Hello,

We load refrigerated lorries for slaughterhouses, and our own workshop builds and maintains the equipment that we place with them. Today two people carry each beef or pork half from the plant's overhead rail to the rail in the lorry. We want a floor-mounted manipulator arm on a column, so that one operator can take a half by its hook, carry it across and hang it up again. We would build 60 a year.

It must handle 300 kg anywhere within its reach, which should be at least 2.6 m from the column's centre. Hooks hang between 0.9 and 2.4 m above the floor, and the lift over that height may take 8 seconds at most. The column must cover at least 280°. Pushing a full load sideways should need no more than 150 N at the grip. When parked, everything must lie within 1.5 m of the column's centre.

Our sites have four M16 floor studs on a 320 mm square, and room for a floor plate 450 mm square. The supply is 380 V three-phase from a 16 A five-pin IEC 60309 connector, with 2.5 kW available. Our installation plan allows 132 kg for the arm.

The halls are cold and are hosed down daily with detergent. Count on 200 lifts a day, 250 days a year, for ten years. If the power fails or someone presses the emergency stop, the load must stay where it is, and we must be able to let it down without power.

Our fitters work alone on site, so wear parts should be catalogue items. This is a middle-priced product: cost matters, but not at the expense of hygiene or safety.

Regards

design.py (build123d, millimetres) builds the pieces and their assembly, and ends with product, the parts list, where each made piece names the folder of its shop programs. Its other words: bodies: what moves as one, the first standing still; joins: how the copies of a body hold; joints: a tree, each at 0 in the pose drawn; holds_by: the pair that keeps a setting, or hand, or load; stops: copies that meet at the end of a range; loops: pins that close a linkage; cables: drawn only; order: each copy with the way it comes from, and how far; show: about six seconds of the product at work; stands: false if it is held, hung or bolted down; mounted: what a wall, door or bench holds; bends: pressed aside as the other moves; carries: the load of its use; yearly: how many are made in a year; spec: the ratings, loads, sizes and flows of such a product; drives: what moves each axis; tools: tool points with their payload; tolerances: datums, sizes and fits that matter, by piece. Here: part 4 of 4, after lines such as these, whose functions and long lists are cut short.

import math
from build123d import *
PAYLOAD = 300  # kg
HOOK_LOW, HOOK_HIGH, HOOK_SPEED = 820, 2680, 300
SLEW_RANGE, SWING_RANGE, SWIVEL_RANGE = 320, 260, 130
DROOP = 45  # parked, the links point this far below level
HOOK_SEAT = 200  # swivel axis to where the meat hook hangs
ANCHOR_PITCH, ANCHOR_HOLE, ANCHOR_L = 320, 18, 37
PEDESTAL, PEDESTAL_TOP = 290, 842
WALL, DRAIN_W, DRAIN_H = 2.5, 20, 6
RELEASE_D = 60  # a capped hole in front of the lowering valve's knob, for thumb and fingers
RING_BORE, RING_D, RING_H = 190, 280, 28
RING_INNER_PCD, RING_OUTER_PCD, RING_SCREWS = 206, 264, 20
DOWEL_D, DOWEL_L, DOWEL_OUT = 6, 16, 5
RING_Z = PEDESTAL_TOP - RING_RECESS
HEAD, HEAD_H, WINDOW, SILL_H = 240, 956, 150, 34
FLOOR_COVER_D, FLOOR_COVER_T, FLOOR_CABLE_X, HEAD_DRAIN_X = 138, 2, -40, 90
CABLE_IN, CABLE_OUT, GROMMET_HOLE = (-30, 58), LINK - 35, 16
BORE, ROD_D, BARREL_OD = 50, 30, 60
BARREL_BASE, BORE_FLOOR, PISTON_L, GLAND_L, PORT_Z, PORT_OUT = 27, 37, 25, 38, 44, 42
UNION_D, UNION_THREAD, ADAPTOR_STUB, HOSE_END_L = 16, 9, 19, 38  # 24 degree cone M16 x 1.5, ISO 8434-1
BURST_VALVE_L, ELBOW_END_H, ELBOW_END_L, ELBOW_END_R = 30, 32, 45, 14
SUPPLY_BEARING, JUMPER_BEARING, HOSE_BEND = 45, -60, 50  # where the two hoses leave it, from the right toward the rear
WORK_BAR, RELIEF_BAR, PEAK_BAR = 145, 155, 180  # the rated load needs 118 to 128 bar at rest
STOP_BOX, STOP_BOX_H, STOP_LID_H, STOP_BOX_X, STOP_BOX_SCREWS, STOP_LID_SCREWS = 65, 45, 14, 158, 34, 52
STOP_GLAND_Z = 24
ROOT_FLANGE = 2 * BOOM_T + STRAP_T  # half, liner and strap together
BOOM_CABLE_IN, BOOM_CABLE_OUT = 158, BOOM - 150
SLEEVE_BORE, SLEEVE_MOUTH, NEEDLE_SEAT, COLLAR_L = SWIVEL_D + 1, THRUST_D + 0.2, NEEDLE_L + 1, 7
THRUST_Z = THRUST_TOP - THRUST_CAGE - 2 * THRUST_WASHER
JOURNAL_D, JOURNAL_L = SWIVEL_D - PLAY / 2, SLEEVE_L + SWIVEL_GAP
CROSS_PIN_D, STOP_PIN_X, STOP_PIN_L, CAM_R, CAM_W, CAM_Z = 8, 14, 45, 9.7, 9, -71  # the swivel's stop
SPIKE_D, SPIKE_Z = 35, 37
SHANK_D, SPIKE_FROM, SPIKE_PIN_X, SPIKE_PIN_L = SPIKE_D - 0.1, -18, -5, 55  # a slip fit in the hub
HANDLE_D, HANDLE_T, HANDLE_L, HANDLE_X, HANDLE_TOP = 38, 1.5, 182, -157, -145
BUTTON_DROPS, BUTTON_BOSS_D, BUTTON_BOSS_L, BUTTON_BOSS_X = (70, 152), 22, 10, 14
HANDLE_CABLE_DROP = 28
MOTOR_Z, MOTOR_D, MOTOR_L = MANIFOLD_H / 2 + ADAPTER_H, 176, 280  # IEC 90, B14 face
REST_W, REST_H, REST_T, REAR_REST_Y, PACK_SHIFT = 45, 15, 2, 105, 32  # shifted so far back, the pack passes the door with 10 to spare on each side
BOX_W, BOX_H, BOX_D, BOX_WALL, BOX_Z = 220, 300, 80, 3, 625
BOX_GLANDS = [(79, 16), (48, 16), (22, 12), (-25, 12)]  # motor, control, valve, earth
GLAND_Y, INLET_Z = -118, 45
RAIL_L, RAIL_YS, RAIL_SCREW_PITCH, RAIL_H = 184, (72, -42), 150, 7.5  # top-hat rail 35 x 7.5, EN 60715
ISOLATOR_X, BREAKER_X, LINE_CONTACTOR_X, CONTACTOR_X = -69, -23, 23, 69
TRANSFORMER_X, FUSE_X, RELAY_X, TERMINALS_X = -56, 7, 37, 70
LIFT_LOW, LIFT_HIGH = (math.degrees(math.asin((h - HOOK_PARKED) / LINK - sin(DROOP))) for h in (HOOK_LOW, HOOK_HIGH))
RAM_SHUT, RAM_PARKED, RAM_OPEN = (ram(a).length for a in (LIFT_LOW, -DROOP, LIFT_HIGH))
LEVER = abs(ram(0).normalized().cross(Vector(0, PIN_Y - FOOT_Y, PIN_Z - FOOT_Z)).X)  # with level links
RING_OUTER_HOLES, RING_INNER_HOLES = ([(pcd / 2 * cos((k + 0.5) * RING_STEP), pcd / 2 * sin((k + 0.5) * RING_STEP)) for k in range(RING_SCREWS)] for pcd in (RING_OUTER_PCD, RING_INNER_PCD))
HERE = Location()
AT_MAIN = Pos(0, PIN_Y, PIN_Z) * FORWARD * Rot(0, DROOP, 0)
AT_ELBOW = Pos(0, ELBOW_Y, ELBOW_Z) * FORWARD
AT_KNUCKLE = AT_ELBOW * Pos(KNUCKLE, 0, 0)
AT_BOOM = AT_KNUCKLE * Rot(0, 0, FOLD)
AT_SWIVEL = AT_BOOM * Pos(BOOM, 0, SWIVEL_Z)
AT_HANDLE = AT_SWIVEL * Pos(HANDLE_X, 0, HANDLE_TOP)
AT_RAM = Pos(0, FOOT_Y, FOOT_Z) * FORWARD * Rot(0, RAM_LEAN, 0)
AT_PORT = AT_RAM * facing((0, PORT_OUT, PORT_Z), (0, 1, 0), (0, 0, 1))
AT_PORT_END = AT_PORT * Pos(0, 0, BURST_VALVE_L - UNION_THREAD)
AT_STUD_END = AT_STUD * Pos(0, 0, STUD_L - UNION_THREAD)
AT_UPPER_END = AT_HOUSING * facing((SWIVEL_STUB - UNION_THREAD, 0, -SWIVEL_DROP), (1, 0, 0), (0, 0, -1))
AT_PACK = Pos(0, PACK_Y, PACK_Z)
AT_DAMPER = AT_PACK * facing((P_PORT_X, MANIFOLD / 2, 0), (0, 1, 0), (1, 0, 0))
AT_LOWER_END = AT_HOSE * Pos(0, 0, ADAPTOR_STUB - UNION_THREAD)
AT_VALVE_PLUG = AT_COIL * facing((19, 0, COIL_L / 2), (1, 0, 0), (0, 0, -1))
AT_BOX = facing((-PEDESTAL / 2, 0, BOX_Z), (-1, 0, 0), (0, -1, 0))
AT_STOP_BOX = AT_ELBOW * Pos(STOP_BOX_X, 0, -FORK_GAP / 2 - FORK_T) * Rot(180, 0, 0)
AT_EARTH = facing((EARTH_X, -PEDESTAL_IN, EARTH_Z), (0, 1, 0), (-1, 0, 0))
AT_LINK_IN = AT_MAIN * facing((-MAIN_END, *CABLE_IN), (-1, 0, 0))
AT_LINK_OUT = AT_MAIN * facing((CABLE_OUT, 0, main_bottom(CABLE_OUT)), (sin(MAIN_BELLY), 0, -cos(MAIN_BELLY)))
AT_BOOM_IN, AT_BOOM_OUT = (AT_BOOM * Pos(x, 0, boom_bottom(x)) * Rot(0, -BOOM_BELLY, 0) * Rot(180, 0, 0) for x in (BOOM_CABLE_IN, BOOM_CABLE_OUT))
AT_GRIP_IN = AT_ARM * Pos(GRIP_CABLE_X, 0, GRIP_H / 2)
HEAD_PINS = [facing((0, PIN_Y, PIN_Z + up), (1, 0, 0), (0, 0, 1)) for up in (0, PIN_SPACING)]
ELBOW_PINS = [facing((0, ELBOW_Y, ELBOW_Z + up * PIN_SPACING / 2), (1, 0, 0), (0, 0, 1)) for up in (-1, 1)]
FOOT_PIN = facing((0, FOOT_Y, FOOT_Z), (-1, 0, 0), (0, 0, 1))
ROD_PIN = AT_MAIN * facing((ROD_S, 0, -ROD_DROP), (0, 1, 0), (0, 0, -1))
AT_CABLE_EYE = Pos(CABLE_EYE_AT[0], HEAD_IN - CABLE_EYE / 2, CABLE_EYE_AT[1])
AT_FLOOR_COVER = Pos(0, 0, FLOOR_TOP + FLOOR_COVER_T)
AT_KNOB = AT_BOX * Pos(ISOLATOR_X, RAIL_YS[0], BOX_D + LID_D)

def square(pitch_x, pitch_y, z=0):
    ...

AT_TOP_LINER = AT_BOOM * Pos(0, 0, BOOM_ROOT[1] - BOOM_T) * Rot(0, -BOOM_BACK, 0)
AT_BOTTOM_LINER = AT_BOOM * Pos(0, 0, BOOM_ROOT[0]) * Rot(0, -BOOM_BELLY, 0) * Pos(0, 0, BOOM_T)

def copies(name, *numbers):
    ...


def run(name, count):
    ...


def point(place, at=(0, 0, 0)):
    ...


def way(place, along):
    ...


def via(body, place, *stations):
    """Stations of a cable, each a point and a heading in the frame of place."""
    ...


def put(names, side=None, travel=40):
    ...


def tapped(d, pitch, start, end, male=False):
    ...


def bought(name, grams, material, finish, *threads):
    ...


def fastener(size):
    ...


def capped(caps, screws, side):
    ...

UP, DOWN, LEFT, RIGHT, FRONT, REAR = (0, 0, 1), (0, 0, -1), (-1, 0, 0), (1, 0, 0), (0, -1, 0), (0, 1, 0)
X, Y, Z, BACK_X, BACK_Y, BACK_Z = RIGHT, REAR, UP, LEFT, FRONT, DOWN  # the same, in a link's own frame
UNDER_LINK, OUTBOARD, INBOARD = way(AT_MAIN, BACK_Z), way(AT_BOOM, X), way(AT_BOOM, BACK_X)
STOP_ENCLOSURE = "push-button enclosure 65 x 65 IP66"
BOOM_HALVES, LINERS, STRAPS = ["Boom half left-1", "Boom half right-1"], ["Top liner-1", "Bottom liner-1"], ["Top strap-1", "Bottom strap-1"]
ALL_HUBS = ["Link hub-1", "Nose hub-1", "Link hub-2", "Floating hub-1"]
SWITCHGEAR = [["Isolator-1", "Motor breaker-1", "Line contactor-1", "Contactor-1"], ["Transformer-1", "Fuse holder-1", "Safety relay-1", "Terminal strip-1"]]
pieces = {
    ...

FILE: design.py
    "Safety relay": bought("two-channel emergency stop relay with cross-fault monitoring, 24 V AC 4 VA, contacts 6 A", 150, "PA6 V0", "#d2a92a plastic"),
    "Transformer": bought("safety transformer 380/24 V 40 VA", 850, "PA6 V0", "grey plastic"),
    "Fuse holder": bought("fuse holder, 2-pole, with fuses 400 V 0.5 A", 110, "PA6 V0", "white plastic"),
    "Terminal strip": bought("terminal strip, 8-way in two tiers, with earth and a 2 A fuse, 2.5 mm2", 90, "PA6 V0", "grey plastic"),
    "Earth lug": bought("earth ring terminal M6, 2.5 mm2", 2, "copper", "tin"),
    "Stop box": bought(STOP_ENCLOSURE, 65, "PC", "#b4b8bc plastic",
                       *[tapped(4, 0.7, point(p), point(p, (0, 0, -14))) for p in square(STOP_LID_SCREWS, STOP_LID_SCREWS, STOP_BOX_H)],
                       *[tapped(16, 1.5, (s * STOP_BOX / 2, 0, STOP_GLAND_Z), (s * (STOP_BOX / 2 - BOX_WALL), 0, STOP_GLAND_Z)) for s in (-1, 1)]),
    "Stop box lid": bought(STOP_ENCLOSURE, 30, "PC", "#d2a92a plastic"),
    "Emergency stop button": bought("emergency stop button 22 mm, latching, 2 NC, 24 V 6 A", 60, "PA6 V0", "#a8431a plastic", tapped(22, 1.5, (0, 0, 0), (0, 0, -14), True)),
    "Raise button": bought("push button 16 mm IP67, 1 NO + 1 NC, 24 V 3 A", 18, "stainless steel 304", "black rubber", tapped(16, 1, (0, 0, 0), (0, 0, -12), True)),
    "Lower button": bought("push button 16 mm IP67, 1 NO, 24 V 3 A", 18, "stainless steel 304", "black rubber", tapped(16, 1, (0, 0, 0), (0, 0, -12), True)),
    "Panel nut": bought("fixing nut M22 x 1.5", 3, "PA6", "black plastic", tapped(22, 1.5, (0, 0, 0), (0, 0, 4))),
    "Weld nut": bought("weld nut DIN 929 M8", 5, "stainless steel 304", "stainless steel", tapped(8, 1.25, (0, 0, 0), (0, 0, 6.5))),
    "Release cap": bought(f"blanking plug with pull grip, for a {RELEASE_D} mm hole in thin sheet", 20, "rubber NBR", "black rubber"),
    "Handle plug": bought("ribbed tube plug 38 x 1.5", 7, "LDPE", "black plastic"),
    "Knuckle plug": bought("ribbed plug for a 30 mm bore", 5, "LDPE", "grey plastic"),
    "Link grommet": bought("cable grommet 16 x 8 x 2", 2, "rubber EPDM", "black rubber"),
    "Belly grommet": bought("cable grommet 16 x 8 x 5", 2, "rubber EPDM", "black rubber"),
    "Floor grommet": bought("sealing grommet 16 x 8 x 2", 2, "rubber EPDM", "black rubber"),
    "Boom grommet": bought("cable grommet 16 x 10 x 10", 2, "rubber EPDM", "black rubber"),
    "Grip grommet": bought("cable grommet 8 x 4 x 2", 1, "rubber EPDM", "black rubber"),
    "Boom socket": bought("snap-in M12 socket, 4-pole, 24 V 4 A, IP67", 8, "PA6", "black plastic", tapped(12, 1, (0, 0, 2), (0, 0, -8))),
    "Lead plug": bought("angled M12 plug, 4-pole, 24 V 4 A, IP67", 12, "PA6", "black plastic", tapped(12, 1, (0, 0, 2), (0, 0, -6), True)),
    "Gland M16": {"bought": "GLAND M16", "finish": "dark grey plastic"},
    "Gland M12": {"bought": "GLAND M12", "finish": "dark grey plastic"},
    # The ring's screws are A4-100 (ISO 3506-1), torqued to 65 N m for 35 kN, the outer ones on washers of 300 HV.
    # The knuckle's are A4-80, torqued to 22 N m. They, and the screws of all pins, go in with threadlocker.
    "Outer ring screw": fastener("ISO4762 M10x35"), "Ring washer": fastener("ISO7089 M10"), "Inner ring screw": fastener("ISO4762 M10x30"), "Ring dowel": fastener(f"ISO2338 {DOWEL_D}x{DOWEL_L}"),
    "Anchor stud": fastener(f"ROD M16x{ANCHOR_L}"),  # as far as it stands out of the counterplate in the floor
    "Anchor washer": fastener("ISO7089 M16"), "Anchor nut": fastener("ISO4032 M16"), "Cover screw": fastener("ISO7380 M5x10"),
    "Pin screw": fastener("ISO10642 M8x20"), "Keeper screw": fastener("ISO7380 M8x20"), "Knuckle screw": fastener("ISO10642 M8x25"), "Rod pin screw": fastener("ISO4026 M6x8"),
    "Stop box screw": fastener("ISO4762 M4x10"), "Stop lid screw": fastener("ISO4762 M4x25"),
    "Swivel stop pin": bought(f"spring pin ISO 8752 8 x {STOP_PIN_L}", 10, "stainless spring steel 301", "stainless steel"),
    "Spike pin": bought(f"spring pin ISO 8752 8 x {SPIKE_PIN_L}", 12, "stainless spring steel 301", "stainless steel"),
    "Grip pin": bought("spring pin ISO 8752 8 x 30", 7, "stainless spring steel 301", "stainless steel"),
    "Manifold screw": fastener("ISO4017 M10x20"), "Manifold washer": fastener("ISO7089 M10"), "Pack bolt": fastener("ISO7380 M8x16"), "Damper screw": fastener("ISO4762 M6x70"),
    "Lid screw": fastener("ISO4762 M5x20"), "Box screw": fastener("ISO7380 M6x25"), "Lock nut": fastener("ISO7040 M6"), "Rail screw": fastener("ISO7380 M4x8"), "Rail nut": fastener("ISO4032 M4"),
    "Earth stud": fastener("ISO7380 M6x12"), "Motor screw": fastener("ISO4762 M8x20"), "Flange screw": fastener("ISO4762 M8x80"), "Pump screw": fastener("ISO4762 M8x90"),
    "Coil nut": fastener("ISO4035 M12"), "Plug screw": fastener("ISO4762 M3x30"),
}

# All welds are TIG, pickled and passivated; outside seams are continuous.
WELDS = {
    "Base plate-1": ["Pedestal front-1", "Pedestal back-1", *run("Pedestal heel", 8)],
    "Pedestal front-1": ["Pedestal back-1", "Top plate-1", "Door lintel-1", *run("Pack rest", 2), *copies("Pedestal heel", 2, 5, 7, 8), *run("Cover block", 4)],
    "Pedestal back-1": ["Top plate-1", *run("Pack rest", 2), *copies("Pedestal heel", 1, 3, 4, 6)],
    "Head floor-1": ["Stop lug-1", "Floor cover-1", *run("Cylinder lug", 2), *run("Lip doubler", 2), "Head side right-1", "Head side left-1", "Head sill-1"],
    "Head side right-1": ["Head side left-1", "Head sill-1", "Head cap-1", "Head cheek-1", "Lip doubler-1", "Cylinder lug-1", *copies("Head boss", 1, 3)],
    "Head side left-1": ["Head sill-1", "Head cap-1", "Head cheek-2", "Lip doubler-2", "Cylinder lug-2", "Cable eye-1", *copies("Head boss", 2, 4)],
    "Head cheek-1": ["Lip doubler-1", *copies("Head boss", 1, 3)],
    "Head cheek-2": ["Lip doubler-2", *copies("Head boss", 2, 4)],
    "Head sill-1": run("Lip doubler", 2),
    "Main link right-1": ["Main link left-1", "Link belly-1", "Link nose-1", "Rod boss-1", *ALL_HUBS[:2], "Root doubler-1", "Nose doubler-1", "Kink doubler-1"],
    "Main link left-1": ["Link belly-1", "Link nose-1", "Rod boss-2", *ALL_HUBS[:2], "Root doubler-2", "Nose doubler-2", "Kink doubler-1"],
    "Link belly-1": ["Link nose-1", *run("Root doubler", 2), "Kink doubler-1", "Cable collar-1"],
    **{f"Rod boss-{k}": [f"Root doubler-{k}"] for k in (1, 2)},
    "Upper link-1": ["Link hub-2", "Floating hub-1", *run("Link doubler", 2), *run("Hood doubler", 2)],
    "Link hub-1": run("Root doubler", 2),
    "Nose hub-1": run("Nose doubler", 2),
    "Link hub-2": run("Link doubler", 2),
    "Floating hub-1": run("Hood doubler", 2),
    "Elbow face-1": [*run("Elbow cheek", 2), *run("Elbow lug", 4), *run("Fork web", 2), "Upper fork plate-1", "Lower fork plate-1", *run("Fork gusset", 4)],
    "Elbow cheek-1": copies("Elbow lug", 1, 3),
    "Elbow cheek-2": copies("Elbow lug", 2, 4),
    "Fork web-1": ["Fork web-2", "Upper fork plate-1", "Lower fork plate-1", *copies("Fork gusset", 1, 3)],
    "Fork web-2": ["Upper fork plate-1", "Lower fork plate-1", *copies("Fork gusset", 2, 4)],
    "Upper fork plate-1": copies("Fork gusset", 1, 2),
    "Lower fork plate-1": copies("Fork gusset", 3, 4),
    **{strap: ["Boom barrel-1", "Boom rib-1", liner] for strap, liner in zip(STRAPS, LINERS)},  # their points are dressed smooth
    **{liner: ["Boom barrel-1", *BOOM_HALVES] for liner in LINERS},  # the halves' seams and root welds fuse into the liners
    "Boom half left-1": ["Boom half right-1", "Boom barrel-1", "Tip sleeve-1"],
    "Boom half right-1": ["Boom barrel-1", "Tip sleeve-1"],
    "Pack bracket-1": run("Weld nut", 2),
    "Grip neck-1": ["Grip arm-1", "Grip hub-1", "Guard-1"],
    "Handle-1": ["Grip arm-1", "Guard-1", *run("Button boss", 2)],
}
PRESSED = {
    **{hub: copies("Link bush", 2 * k - 1, 2 * k) for k, hub in enumerate(ALL_HUBS, 1)},
    "Boom barrel-1": [*run("Bearing cup", 2), *run("Knuckle seal", 2)],
    "Top plate-1": ["Ring dowel-1"],
    "Head floor-1": ["Ring dowel-2"],
    "Stop lug-1": run("Stop buffer", 2),
    "Knuckle pin-1": ["Knuckle plug-1"],
    "Tip sleeve-1": [*run("Needle bearing", 2), "Swivel stop pin-1"],
    "Swivel shaft-1": ["Grip pin-1", "Spike pin-1"],
    "Spike-1": ["Spike pin-1"],
    "Grip hub-1": ["Grip pin-1"],
    "Pump coupling-1": ["Motor rotor-1", "Pump shaft-1"],  # keyed on both shafts, as the pack is sold
    "Handle-1": run("Handle plug", 2),
}

# Supply rails
#   380 V three-phase, 5 A: mains inlet > isolator > motor breaker > line contactor > contactor > terminal strip > pump motor (4 x 1.5 mm2).
#   24 V AC, 1.6 A: two phases behind the breaker > fuse holder > transformer > fused terminal > safety relay.
# Control, all on 24 V, by one 7 x 0.5 mm2 cable through the slewing ring and the main link, and 3 cores on through the boom
#   The relay watches both contacts of the emergency stop button on two loops, and trips on a break or on a short between cores.
#   It holds in the line contactor, 0.3 A, and passes both the 24 V feed to the grip buttons and the 0 V return of contactor and valve.
#   So the stop cuts motor and valve even with a welded contactor or a chafed cable, and the seated valves hold the load.
#   The relay comes in again only if the NC contacts of both contactors have closed.
#   Raise button (NO) > contactor coil, 0.3 A.  Raise button (NC) > lower button > valve plug and coil, 0.9 A.
# Earth: inlet > terminal strip > motor, and > the stud in the pedestal.
WIRE_Z = 45
HIGH, MID_HIGH, MID_LOW, LOW, STRIP_TOP, STRIP_FOOT = RAIL_YS[0] + 40, RAIL_YS[0] - 40, RAIL_YS[1] + 35, RAIL_YS[1] - 35, RAIL_YS[1] + 25, RAIL_YS[1] - 25


def loom(d, finish, *stations):
    return {"d": d, "finish": finish, "through": via("frame", AT_BOX, *stations)}


def through_gland(k):
    x, d = BOX_GLANDS[k]
    return via("frame", AT_BOX, ((x, GLAND_Y, 6), BACK_Z), ((x, GLAND_Y, -WALL - 13 - 0.75 * d), BACK_Z))


cables = [
    # compact two-wire hose, DN6, 400 bar, least bend radius 45: from the damper to the swivel under the head's floor
    {"d": 13, "finish": "black rubber", "through": [
        *via("frame", AT_LOWER_END, ((0, 0, HOSE_END_L), Z), ((0, 0, HOSE_END_L + 30), Z)),
        *via("frame", AT_UPPER_END, ((HOSE_BEND, 0, HOSE_END_L + HOSE_BEND), BACK_X), ((0, 0, HOSE_END_L), BACK_Z))]},
    # the same hose, in a free loop from the swivel to the rocking cylinder
    {"d": 13, "finish": "black rubber", "through": [
        *via("head", AT_STUD_END, ((ELBOW_END_L, 0, ELBOW_END_H), X), ((ELBOW_END_L + HOSE_BEND, 0, ELBOW_END_H + HOSE_BEND), Z)),
        *via("head", HERE, ((74, -14, 1050), (0.35, 1, 0))),
        *via("cylinder", AT_PORT_END, ((ELBOW_END_L, 0, ELBOW_END_H), BACK_X))]},
    # control cable, from the terminal strip to the emergency stop; its bow over the motor winds round the hose's swivel as the head slews
    {"d": 8, "finish": "black rubber", "through": [
        *via("frame", AT_BOX, ((54, STRIP_FOOT, 40), BACK_Y)), *through_gland(1),
        *via("frame", HERE, ((-96, -48, 545), UP), ((-96, -48, 690), UP), ((-96, 2, 745), REAR), ((-56, 36, 775), (1, -0.2, 0.7)), ((FLOOR_CABLE_X + 4, 12, 825), (0, -0.4, 1))),
        *via("head", AT_FLOOR_COVER, ((FLOOR_CABLE_X, 0, -10), UP), ((FLOOR_CABLE_X, 0, 10), UP)),
        *via("head", AT_CABLE_EYE, ((0, 0, -10), UP), ((0, 0, 270), UP)),
        *via("main link", AT_LINK_IN, ((0, 0, 10), BACK_Z), ((0, 0, -70), BACK_Z)),
        *via("main link", AT_MAIN, ((CABLE_OUT - 45, 0, 0), X)),
        *via("main link", AT_LINK_OUT, ((0, 0, -4), Z), ((0, 0, 2), Z)),
        *via("elbow", AT_ELBOW, ((-64, 0, -127), DOWN), ((-35, 0, -156), X)),
        *via("elbow", AT_STOP_BOX, ((-STOP_BOX / 2 - 27, 0, STOP_GLAND_Z), X), ((-8, 0, STOP_GLAND_Z), X))]},
    # from the emergency stop round the knuckle to the boom's socket
    {"d": 10, "finish": "#6d7a86 plastic", "through": [
        *via("elbow", AT_STOP_BOX, ((8, 0, STOP_GLAND_Z), X), ((STOP_BOX / 2 + 25, 0, STOP_GLAND_Z), X), ((STOP_BOX / 2 + 57, 0, STOP_GLAND_Z + 34), Z)),
        *via("elbow", AT_ELBOW, ((206, 52, -244), (-0.57, 0.82, 0))),
        *via("boom", AT_BOOM_IN, ((0, 0, 40), BACK_Z), ((0, 0, -ROOT_FLANGE - 4), BACK_Z)),
        *via("boom", AT_BOOM, ((BOOM_CABLE_IN + 50, 0, 0), X), ((BOOM_CABLE_OUT - 40, 0, 76), X)),
        *via("boom", AT_BOOM_OUT, ((0, 0, -16), Z))]},
    # the grip's lead lies in a flat coil under the boom
    {"d": 4, "finish": "#b01e2d plastic", "through": [
        *via("boom", AT_BOOM_OUT, ((0, 18, 13), Y)),
        *via("boom", AT_BOOM, ((BOOM_CABLE_OUT + 48, -58, 17), X), ((BOOM_CABLE_OUT + 98, 0, 22), Y), ((BOOM_CABLE_OUT + 58, 42, 14), BACK_X), ((BOOM_CABLE_OUT + 24, 16, 14), BACK_Y)),
        *via("spike", AT_SWIVEL, ((-100, 0, -113), X)),
        *via("spike", AT_GRIP_IN, ((0, 0, 2), BACK_Z), ((0, 0, -4), BACK_Z), ((-22, 0, -24), BACK_X)),
        *via("spike", AT_HANDLE, ((HANDLE_D / 2 + 3, 0, -HANDLE_CABLE_DROP), BACK_X), ((HANDLE_D / 2 - 4, 0, -HANDLE_CABLE_DROP), BACK_X), ((0, 0, -HANDLE_CABLE_DROP - 20), BACK_Z), ((0, 0, 6.5 - BUTTON_DROPS[0]), BACK_Z))]},
    {"d": 4, "finish": "#b01e2d plastic", "through": via("spike", AT_HANDLE, ((0, 0, -6.5 - BUTTON_DROPS[0]), BACK_Z), ((0, 0, 6.5 - BUTTON_DROPS[1]), BACK_Z))},
    # motor, lowering valve and earth
    {"d": 9, "finish": "grey plastic", "through": [
        *via("frame", AT_BOX, ((BOX_GLANDS[0][0], STRIP_FOOT, 40), BACK_Y)), *through_gland(0),
        *via("frame", HERE, ((-84, -104, 470), (0.4, -0.5, -0.77)), ((-30, -130, 428), RIGHT), ((60, -132, 430), RIGHT), ((106, -137, 500), UP)),
        *via("frame", AT_PACK, ((106, -62, MOTOR_Z + 85), REAR))]},
    {"d": 5, "finish": "grey plastic", "through": [
        *via("frame", AT_BOX, ((63, STRIP_FOOT, 50), BACK_Y), ((BOX_GLANDS[2][0], GLAND_Y, 24), BACK_Z)), *through_gland(2),
        *via("frame", HERE, ((-102, -22, 485), DOWN), ((-92, -92, 420), (0.3, -0.9, -0.3)), ((-55, -130, 410), RIGHT), ((65, -132, 412), RIGHT)),
        *via("frame", AT_VALVE_PLUG, ((0, 30, 14), BACK_Y))]},
    {"d": 4, "finish": "#7a9a1e plastic", "through": [
        *via("frame", AT_BOX, ((71, STRIP_FOOT, 24), BACK_Y), ((45, -95, 24), BACK_X), ((-5, -100, 24), BACK_X)), *through_gland(3),
        *via("frame", HERE, ((-108, 25, 485), DOWN), ((-118, -80, 230), DOWN), ((-92, -112, 172), (1, -1, -0.8))),
        *via("frame", AT_EARTH, ((0, 22, 3.2), BACK_Y))]},
    # in the control box: inlet to isolator, to breaker, to line contactor, to contactor, to terminals
    loom(6, "black plastic", ((0, 13 - BOX_H / 2, INLET_Z), Y), ((-15, LOW - 5, WIRE_Z), Y), ((-15, MID_LOW - 3, WIRE_Z), Y), ((-38, MID_LOW + 18, WIRE_Z), BACK_X), ((ISOLATOR_X + 6, MID_HIGH, WIRE_Z), Y)),
    *[loom(6, "black plastic", ((a, HIGH, WIRE_Z), Y), (((a + b) / 2, HIGH + 23, WIRE_Z), X), ((b, HIGH, WIRE_Z), BACK_Y)) for a, b in ((ISOLATOR_X, BREAKER_X), (LINE_CONTACTOR_X - 8, CONTACTOR_X - 8))],
    loom(6, "black plastic", ((BREAKER_X, MID_HIGH, 56), BACK_Y), ((0, MID_HIGH - 23, 56), X), ((LINE_CONTACTOR_X, MID_HIGH, 56), Y)),
    loom(6, "black plastic", ((TERMINALS_X + 10, MID_HIGH, WIRE_Z), BACK_Y), ((TERMINALS_X + 10, STRIP_TOP, WIRE_Z), BACK_Y)),
    # breaker to fuses, to transformer, to terminals, to relay, to the line contactor's coil; terminals to the contactor's coil
    loom(3.5, "black plastic", ((BREAKER_X + 15, MID_HIGH, 40), BACK_Y), ((FUSE_X, MID_LOW, 40), BACK_Y)),
    loom(3.5, "black plastic", ((FUSE_X, LOW, 56), BACK_Y), ((-12, LOW - 19, 56), BACK_X), ((-31, LOW, 56), Y)),
    loom(3.5, "#b01e2d plastic", ((-30, MID_LOW, 26), Y), ((-10, MID_LOW + 20, 26), X), ((34, MID_LOW + 20, 26), X), ((54, STRIP_TOP, 26), BACK_Y)),
    loom(5, "#b01e2d plastic", ((RELAY_X + 24, STRIP_TOP, 36), Y), ((RELAY_X + 9, MID_LOW + 15, 36), BACK_X), ((RELAY_X - 6, MID_LOW, 36), BACK_Y)),
    loom(3.5, "#b01e2d plastic", ((RELAY_X + 2, MID_LOW, 52), Y), ((RELAY_X + 2, MID_HIGH, 52), Y)),
    loom(3.5, "#b01e2d plastic", ((TERMINALS_X - 2, STRIP_TOP, 46), Y), ((CONTACTOR_X - 10, MID_HIGH, 46), Y)),
]

PISTON_AREA = math.pi * BORE ** 2 / 4

product = {
    "name": "Hydraulic carcass loading arm, 300 kg",
    "yearly": 60,
    "pieces": pieces,
    "bodies": {
        "frame": ["Base plate-1"],
        "pump rotor": ["Motor rotor-1", "Pump coupling-1", "Pump shaft-1"],
        "isolator": ["Isolator shaft-1", "Isolator handle-1"],
        "head": ["Slew inner ring-1", *run("Inner ring screw", RING_SCREWS), "Ring dowel-2", "Head floor-1", "Stop lug-1", *run("Stop buffer", 2),
                 "Floor cover-1", "Swivel stud-1", "Bulkhead nut-1", "Elbow hose end-1", "Floor grommet-1", "Head side right-1", "Head side left-1", *run("Head cheek", 2),
                 *run("Head boss", 4), *run("Lip doubler", 2), "Head sill-1", "Head cap-1", *run("Cylinder lug", 2), "Cable eye-1", "Link grommet-2",
                 *run("Head pin", 2), *run("Head pin cap", 2), "Pin keeper-1", *run("Keeper screw", 2), "Foot pin-1", *run("Pin cap", 2), *run("Pin screw", 4)],
        "cylinder": ["Cylinder barrel-1", "Burst valve-1", "Elbow hose end-2"],
        "rod": ["Cylinder rod-1"],
        "main link": ["Main link right-1", "Main link left-1", "Link belly-1", "Link nose-1", *run("Rod boss", 2), *run("Rod pin screw", 2), "Rod pin-1", *copies("Pin cap", 5, 6), *copies("Pin screw", 7, 8),
                      *run("Root doubler", 2), *run("Nose doubler", 2), "Kink doubler-1", "Cable collar-1", *ALL_HUBS[:2], *run("Link bush", 4), "Link grommet-1", "Belly grommet-1"],
        "upper link": ["Upper link-1", *run("Link doubler", 2), *run("Hood doubler", 2), *ALL_HUBS[2:], *copies("Link bush", 5, 6, 7, 8)],
        "elbow": ["Elbow face-1", *run("Elbow cheek", 2), *run("Elbow lug", 4), *run("Elbow pin", 2), *copies("Pin cap", 3, 4), *copies("Pin screw", 5, 6),
                  "Pin keeper-2", *copies("Keeper screw", 3, 4), *run("Fork web", 2), *run("Fork gusset", 4),
                  "Upper fork plate-1", "Lower fork plate-1", "Knuckle pin-1", "Knuckle plug-1", "Knuckle cap-1", *run("Knuckle screw", 3), "Knuckle spacer-1", "Cone spacer-1", *run("Bearing cone", 2), "Stop box-1",
                  *run("Stop box screw", 2), "Stop box lid-1", *run("Stop lid screw", 4), "Emergency stop button-1", "Panel nut-1", *run("Gland M16", 2)],
        "boom": [*BOOM_HALVES, *LINERS, *STRAPS, "Boom rib-1", "Boom barrel-1", "Tip sleeve-1", *run("Bearing cup", 2), *run("Knuckle seal", 2),
                 *run("Needle bearing", 2), "Thrust washer-1", "Thrust cage-1", "Swivel stop pin-1", "Boom grommet-1", "Boom socket-1", "Lead plug-1"],
        "spike": ["Swivel shaft-1", "Spike-1", "Spike pin-1", "Thrust ring-1", "Thrust washer-2", "Swivel O-ring-1", "Grip neck-1", "Grip arm-1", "Grip hub-1", "Grip pin-1", "Handle-1",
                  *run("Handle plug", 2), *run("Button boss", 2), "Raise button-1", "Lower button-1", "Guard-1", *run("Grip grommet", 2)],
    },
    "joins": [
        *[[a, b, "weld"] for a, others in WELDS.items() for b in others],
        *[[b, a, "press"] for a, others in PRESSED.items() for b in others],
        *[[unit, f"DIN rail-{k}", "snap"] for k, row in enumerate(SWITCHGEAR, 1) for unit in row],
        ["Cover gasket-1", "Pedestal front-1", "glue"], ["Ring skirt-1", "Slew outer ring-1", "glue"],
        *[["Boom socket-1", half, "snap"] for half in BOOM_HALVES],
        ["Oil tank-1", "Manifold-1", "snap"], ["Tank clip-1", "Oil tank-1", "clamp"],
    ],

    "joints": [
        {"name": "slew", "type": "hinge", "on": "frame", "moves": "head", "at": [0, 0, RING_Z + RING_H / 2], "axis": UP, "range": [-SLEW_RANGE / 2, SLEW_RANGE / 2]},
        {"name": "lift", "type": "hinge", "on": "head", "moves": "main link", "at": point(HEAD_PINS[0]), "axis": LEFT, "range": [round(LIFT_LOW + DROOP, 2), round(LIFT_HIGH + DROOP, 2)]},
        {"name": "upper link pivot", "type": "hinge", "on": "head", "moves": "upper link", "at": point(HEAD_PINS[1]), "axis": LEFT},
        {"name": "elbow pivot", "type": "hinge", "on": "main link", "moves": "elbow", "at": point(ELBOW_PINS[0]), "axis": LEFT},
        {"name": "cylinder pivot", "type": "hinge", "on": "head", "moves": "cylinder", "at": point(FOOT_PIN), "axis": LEFT},
        {"name": "stroke", "type": "slide", "on": "cylinder", "moves": "rod", "at": point(AT_RAM, (0, 0, RAM_SHUT - GLAND_L)), "axis": way(AT_RAM, Z),
         "range": [round(RAM_SHUT - RAM_PARKED, 2), round(RAM_OPEN - RAM_PARKED, 2)]},
        {"name": "boom swing", "type": "hinge", "on": "elbow", "moves": "boom", "at": point(AT_KNUCKLE), "axis": UP, "range": [-SWING_RANGE, 0]},
        {"name": "spike swivel", "type": "hinge", "on": "boom", "moves": "spike", "at": point(AT_SWIVEL, (0, 0, -JOURNAL_L / 2)), "axis": UP, "range": [-SWIVEL_RANGE / 2, SWIVEL_RANGE / 2]},
        # It turns while the raise button is held, and only the oil couples it to the lift
        {"name": "pump rotor", "type": "hinge", "on": "frame", "moves": "pump rotor", "at": point(AT_PACK, (0, 0, MOTOR_Z + 100)), "axis": UP},
        {"name": "isolator", "type": "hinge", "on": "frame", "moves": "isolator", "at": point(AT_KNOB), "axis": LEFT, "range": [0, 90], "holds_by": ["Isolator shaft-1", "Isolator-1"]},
    ],
    "loops": [
        {"between": ["upper link", "elbow"], "at": point(ELBOW_PINS[1]), "axis": LEFT},
        {"between": ["rod", "main link"], "at": point(ROD_PIN), "axis": LEFT},
    ],
    "stops": [
        *[{"joint": "slew", "at": side * SLEW_RANGE / 2, "between": ["Stop lug-1", "Top plate-1"]} for side in (-1, 1)],
        *[{"joint": "boom swing", "at": at, "between": [half, web]} for at, half, web in zip((0, -SWING_RANGE), BOOM_HALVES, run("Fork web", 2))],
        *[{"joint": "spike swivel", "at": side * SWIVEL_RANGE / 2, "between": ["Swivel shaft-1", "Swivel stop pin-1"]} for side in (-1, 1)],
    ],
    "bends": [*[[buffer, "Top plate-1"] for buffer in run("Stop buffer", 2)], ["Ring skirt-1", "Head floor-1"]],
    "drives": [{"joint": "lift", "by": ["Cylinder barrel-1", "Cylinder rod-1"], "rated": round(WORK_BAR * PISTON_AREA * LEVER / 1e4), "peak": round(RELIEF_BAR * PISTON_AREA * LEVER / 1e4),
                "speed": round((LIFT_HIGH - LIFT_LOW) * HOOK_SPEED / (HOOK_HIGH - HOOK_LOW), 1), "brake": True}],
    "tools": [{"on": "Spike-1", "at": point(AT_SWIVEL, (HOOK_SEAT, 0, SPIKE_Z)), "payload_kg": PAYLOAD}],
    "carries": [{"on": ["Spike-1"], "newtons": round(PAYLOAD * 9.81)}],
    "stands": False,
    "mounted": ["Base plate-1", *run("Anchor stud", 4)],
    # The needle bearings' seats: this band on their drawn size is 42 N6.
    "tolerances": {"Tip sleeve": {"features": [{"at": [0, 0, z], "size": "JS6"} for z in (NEEDLE_SEAT / 2, JOURNAL_L + THRUST_Z - NEEDLE_SEAT / 2)]}},
    "cables": cables,
    "order": [
        put("Base plate-1"), put("Pedestal back-1", UP), put("Pedestal front-1", (1, -1, 0)), put(run("Pedestal heel", 8)[::2], UP), put(run("Pedestal heel", 8)[1::2], UP),
        put(run("Pack rest", 2), UP), put("Door lintel-1", UP, 110), put("Top plate-1", UP), put(run("Cover block", 4), RIGHT),
        # The slewing ring's two seats are faced and drilled on the welded pedestal and the welded head.
        {"group": "right side", "steps": [put("Head side right-1"), put(copies("Head boss", 1, 3), LEFT, 130), put("Head cheek-1", LEFT, 130), put("Lip doubler-1", REAR)]},
        {"group": "left side", "steps": [put("Head side left-1"), put(copies("Head boss", 2, 4), RIGHT, 130), put("Head cheek-2", RIGHT, 130), put("Lip doubler-2", REAR), put("Cable eye-1", FRONT)]},
        {"group": "head", "steps": [put("Head floor-1"), put("Stop lug-1", DOWN), put("Floor cover-1", UP), put(run("Cylinder lug", 2), UP), put("@right side", RIGHT, 130), put("@left side", LEFT, 130),
                                    put("Head sill-1", REAR, 20), put("Head cap-1", UP), put(["Link grommet-2", "Floor grommet-1"], UP, 15),
                                    put(["Hose swivel-1", "Swivel stud-1"], DOWN), put("Bulkhead nut-1", UP, 30),
                                    put("Stop buffer-1", RIGHT, 15), put("Stop buffer-2", LEFT, 15), put("Ring dowel-2", DOWN, 20)]},
        {"group": "cylinder", "steps": [put(["Cylinder barrel-1", "Cylinder rod-1"]), put("Burst valve-1", way(AT_PORT, Z))]},
        {"group": "right half", "steps": [put("Main link right-1"), put(["Root doubler-1", "Nose doubler-1"], LEFT, 70)]},
        {"group": "left half", "steps": [put("Main link left-1"), put(["Root doubler-2", "Nose doubler-2"], RIGHT, 70)]},
        {"group": "belly", "steps": [put("Link belly-1"), put("Cable collar-1", way(AT_LINK_OUT, BACK_Z))]},
        # The hubs are welded to their doublers through the open underside. Each weldment is reamed in line and passivated before its bushes, bearings and grommets go in.
        {"group": "main link", "steps": [put("@right half"), put(ALL_HUBS[:2], LEFT, 150), put("@left half", LEFT, 80), put("@belly", UNDER_LINK, 230),
                                         put("Link nose-1", way(AT_MAIN, X), 100), put("Kink doubler-1", UNDER_LINK), put("Rod boss-1", RIGHT, 50), put("Rod boss-2", LEFT, 50),
                                         put(copies("Link bush", 1, 3), RIGHT), put(copies("Link bush", 2, 4), LEFT), put("Link grommet-1", way(AT_LINK_IN, Z), 15), put("Belly grommet-1", way(AT_LINK_OUT, Z), 15)]},
        {"group": "lift", "steps": [put("@main link"), put("@cylinder", way(AT_RAM, BACK_Z), 120), put("Rod pin-1", LEFT, 130), put(run("Rod pin screw", 2), UNDER_LINK, 60),
                                    *capped("Pin cap-5", "Pin screw-7", RIGHT), *capped("Pin cap-6", "Pin screw-8", LEFT)]},
        {"group": "upper link", "steps": [put("Upper link-1"), put([*run("Link doubler", 2), *run("Hood doubler", 2)], UNDER_LINK, 140), put(ALL_HUBS[2:], RIGHT, 150),
                                          put(copies("Link bush", 5, 7), RIGHT), put(copies("Link bush", 6, 8), LEFT)]},
        {"group": "elbow", "steps": [put("Elbow face-1"), put("Fork web-1", FRONT), put("Fork web-2", FRONT), put("Upper fork plate-1", UP), put("Lower fork plate-1", DOWN),
                                     put(copies("Fork gusset", 1, 2), UP), put(copies("Fork gusset", 3, 4), DOWN), put(run("Elbow cheek", 2), REAR), put(run("Elbow lug", 4), REAR)]},
        {"group": "boom", "steps": [put("Boom barrel-1"), *[put(name, way(place, X)) for names in (STRAPS, LINERS) for name, place in zip(names, (AT_TOP_LINER, AT_BOTTOM_LINER))],
                                    put("Boom rib-1", way(AT_BOOM, Y), 50),
                                    put("Boom half left-1", way(AT_BOOM, Y), 50), put("Boom half right-1", way(AT_BOOM, BACK_Y), 50), put("Tip sleeve-1", OUTBOARD),
                                    put(["Bearing cup-2", "Bearing cone-2"], DOWN), put("Cone spacer-1", UP, 170), put(["Bearing cup-1", "Bearing cone-1"], UP), put("Knuckle seal-1", UP), put("Knuckle seal-2", DOWN),
                                    put("Knuckle spacer-1", DOWN), put("Needle bearing-1", UP), put("Needle bearing-2", DOWN), put("Thrust washer-1", UP), put("Thrust cage-1", UP),
                                    put(["Boom grommet-1", "Boom socket-1"], way(AT_BOOM_IN, Z), 25)]},
        # The spike slips in by hand. With its point set upright it is drilled through the hub's holes, and pinned.
        {"group": "spike", "steps": [put("Swivel shaft-1"), put("Spike-1", OUTBOARD, 60), put("Spike pin-1", way(AT_BOOM, Y), 60),
                                     put("Swivel O-ring-1", DOWN, 180), put("Thrust ring-1", DOWN, 180), put("Thrust washer-2", DOWN, 180)]},
        {"group": "grip", "steps": [put("Handle-1"), put(run("Button boss", 2), OUTBOARD), put("Grip arm-1", OUTBOARD), put("Grip neck-1", OUTBOARD), put("Guard-1", way(AT_BOOM, Y)),
                                    put("Grip hub-1", OUTBOARD, 50), put("Grip grommet-1", way(AT_GRIP_IN, Z), 15),
                                    {"put": ["Grip grommet-2"], "path": [[15 * v for v in INBOARD], [0, 0, 50]]},
                                    put(["Raise button-1", "Lower button-1"], OUTBOARD, 30), put("Handle plug-1", UP), put("Handle plug-2", DOWN)]},
        {"group": "tank", "steps": [put("Oil tank-1"), put(["Tank clip-1", "Filler cap-1"], UP)]},
        {"group": "coil", "steps": [put("Valve coil-1"), put("Valve plug-1", UP), put("Plug screw-1", UP)]},
        {"group": "bracket", "steps": [put("Pack bracket-1"), put(run("Weld nut", 2), REAR, 80)]},
        {"group": "power pack", "steps": [put(["Pump motor-1", "Motor rotor-1", *run("Motor bearing", 2)]), put("Pump coupling-1", DOWN), put("Motor flange-1", DOWN, 100), put(run("Motor screw", 4), DOWN, 60),
                                          put("Manifold-1", DOWN, 60), put(run("Flange screw", 2), DOWN, 90), put(["Gear pump-1", "Pump shaft-1"], DOWN, 60), put(run("Pump screw", 2), DOWN, 100),
                                          put(["Strainer-1", "Return pipe-1"], DOWN, 120), put("@tank", DOWN, 150),
                                          put(["Relief valve-1", "Lowering valve-1", "Flow valve-1"], RIGHT), put("Check valve-1", LEFT), put("@coil", RIGHT, 70), put("Coil nut-1", RIGHT),
                                          put("@bracket", FRONT), put(run("Manifold washer", 2), FRONT), put(run("Manifold screw", 2), FRONT), put("Damper O-ring-1", REAR), put("Damper block-1", REAR), put("Pack leg-1", REAR),
                                          put(run("Damper screw", 2), REAR, 100), put("Accumulator-1", RIGHT), put("Hose fitting-1", UP)]},
        {"group": "panel", "steps": [put("Mounting plate-1"), put(run("DIN rail", 2), LEFT), put(run("Rail screw", 4), LEFT), put(run("Rail nut", 4), RIGHT), put([*SWITCHGEAR[0], *SWITCHGEAR[1], "Isolator shaft-1"], LEFT)]},
        {"group": "stop lid", "steps": [put("Stop box lid-1"), put("Emergency stop button-1", DOWN, 50), put("Panel nut-1", UP, 50)]},
        {"group": "box lid", "steps": [put("Control box lid-1"), put(["Isolator bezel-1", "Isolator handle-1"], LEFT, 20), put("Panel nut-2", RIGHT, 50)]},
        put("Ring dowel-1", UP, 20), put(["Slew outer ring-1", "Slew inner ring-1"], UP),
        # The outer ring's screws go in through the door, before the power pack.
        *[{"put": [copy], "path": [[0, 0, -200], [-x, -y, 0], [PEDESTAL, 0, 0]]} for name in ("Ring washer", "Outer ring screw") for copy, (x, y) in zip(run(name, RING_SCREWS), RING_OUTER_HOLES)],
        put("Ring skirt-1", UP), put("Grease nipple-1", REAR, 20), put("@head", UP, 80),
        # The inner ring's screws go in through the head's window.
        *[{"put": [screw], "path": [[0, 0, 120], [-x, -y, 0], [0, -HEAD, 0]]} for screw, (x, y) in zip(run("Inner ring screw", RING_SCREWS), RING_INNER_HOLES)],
        # The main link goes in through the window with the cylinder hanging from it.
        {"put": ["@lift"], "path": [[90 * v for v in way(AT_RAM, Z)], [0, -400, 0]]},
        put("Foot pin-1", RIGHT, HEAD + 10), *capped("Pin cap-1", "Pin screw-3", RIGHT), *capped("Pin cap-2", "Pin screw-4", LEFT), put("@upper link", FRONT, 300),
        put(run("Head pin", 2), RIGHT, HEAD + 10), *capped(run("Head pin cap", 2), run("Pin screw", 2), RIGHT), *capped("Pin keeper-1", run("Keeper screw", 2), LEFT),
        put("@elbow", FRONT, 250), put(run("Elbow pin", 2), RIGHT, HEAD), *capped(copies("Pin cap", 3, 4), copies("Pin screw", 5, 6), RIGHT), *capped("Pin keeper-2", copies("Keeper screw", 3, 4), LEFT),
        put("@boom", FRONT, 120), put("Knuckle pin-1", UP, 220), *capped("Knuckle cap-1", run("Knuckle screw", 3), DOWN), put("Knuckle plug-1", UP, 20),
        put("@spike", UP, 180), put("Swivel stop pin-1", way(AT_BOOM, Y), 50), put("Lead plug-1", way(AT_BOOM_OUT, Z)), put("@grip", DOWN, 60), put("Grip pin-1", way(AT_BOOM, Y)),
        put("Stop box-1", DOWN), put(run("Stop box screw", 2), DOWN, 60), put("Gland M16-1", REAR, 15), put("Gland M16-2", FRONT, 15), put("@stop lid", DOWN, 50), put(run("Stop lid screw", 4), DOWN),
        # The control box is bedded on sealant, which closes its screw and gland holes
        put("Control box-1", LEFT), put("@panel", LEFT, 90), put(run("Box screw", 4), LEFT, 100), {"put": run("Lock nut", 4), "path": [[120, 0, 0], [0, 0, -60], [200, 0, 0]]},
        put([*copies("Gland M16", 3, 4), *run("Gland M12", 2)], RIGHT), put("Mains inlet-1", DOWN),
        put("Earth stud-1", FRONT), put("Earth lug-1", REAR, 20), put("Lock nut-5", REAR, 20),
        # The jumper hose goes in through the head's window, the supply hose through the door.
        {"put": ["Elbow hose end-2"], "path": [[UNION_THREAD + 1, 0, 0], [0, -110, 0], [-65, 0, 0], [0, -150, 0]]},
        {"put": ["Elbow hose end-1"], "path": [[0, 0, 40], [0, -HEAD, 0]]},
        {"put": ["Hose end-1"], "path": [[(UNION_THREAD + 1) * v for v in way(AT_UPPER_END, Z)], [0, 0, -200], [260, 0, 0]]},
        # The pack stands on its three feet. It slides in on the runners, is pushed to the front wall and is bolted from outside.
        {"put": ["@power pack"], "path": [[0, PACK_SHIFT, 0], [260, 0, 0]]}, put(run("Pack bolt", 2), FRONT), put("Hose end-2", UP, 30),
        put("@box lid", LEFT, 60), put(run("Lid screw", 4), LEFT),
        put("Cover gasket-1", RIGHT), put("Service cover-1", RIGHT), put("Release cap-1", RIGHT, 20), put(copies("Cover screw", 1, 3), FRONT), put(copies("Cover screw", 2, 4), REAR),
        # The studs stand in the floor first, and the finished arm is lowered over them
        put(run("Anchor stud", 4), UP), put(run("Anchor washer", 4), UP), put(run("Anchor nut", 4), UP),
    ],
    "show": [
        {"move": {"boom swing": -100, "lift": 55, "pump rotor": 1080}, "seconds": 1.5},
        {"move": {"spike swivel": -45, "lift": 95, "pump rotor": 1800}, "seconds": 1},
        {"move": {"slew": 150, "boom swing": -180, "spike swivel": 45}, "seconds": 2},
        {"move": {"lift": 60}, "seconds": 1},
        {"move": {"slew": 0, "lift": 0, "boom swing": 0, "spike swivel": 0}, "seconds": 2},
    ],
    "spec": {
        "grams": 132000, "volts": 380, "watts": 2500,
        "loads": [{"in": copy, "bar": PEAK_BAR} for copy in ("Cylinder barrel-1", "Damper block-1")],
        # From the manifold's pressure port to the supply hose, through the swivel, and from the jumper hose to the piston.
        "flows": [{"of": "oil", "bar": PEAK_BAR, "in": start, "out": end, "bore": 6} for start, end in (
            (point(AT_DAMPER, (0, 0, -5)), point(AT_LOWER_END, (0, 0, HOSE_END_L - 2))),
            (point(AT_UPPER_END, (0, 0, HOSE_END_L - 2)), point(AT_STUD_END, (ELBOW_END_L - 2, 0, ELBOW_END_H))),
            (point(AT_PORT_END, (ELBOW_END_L - 2, 0, ELBOW_END_H)), point(AT_RAM, (0, 0, BORE_FLOOR + 1))))],
    },
}
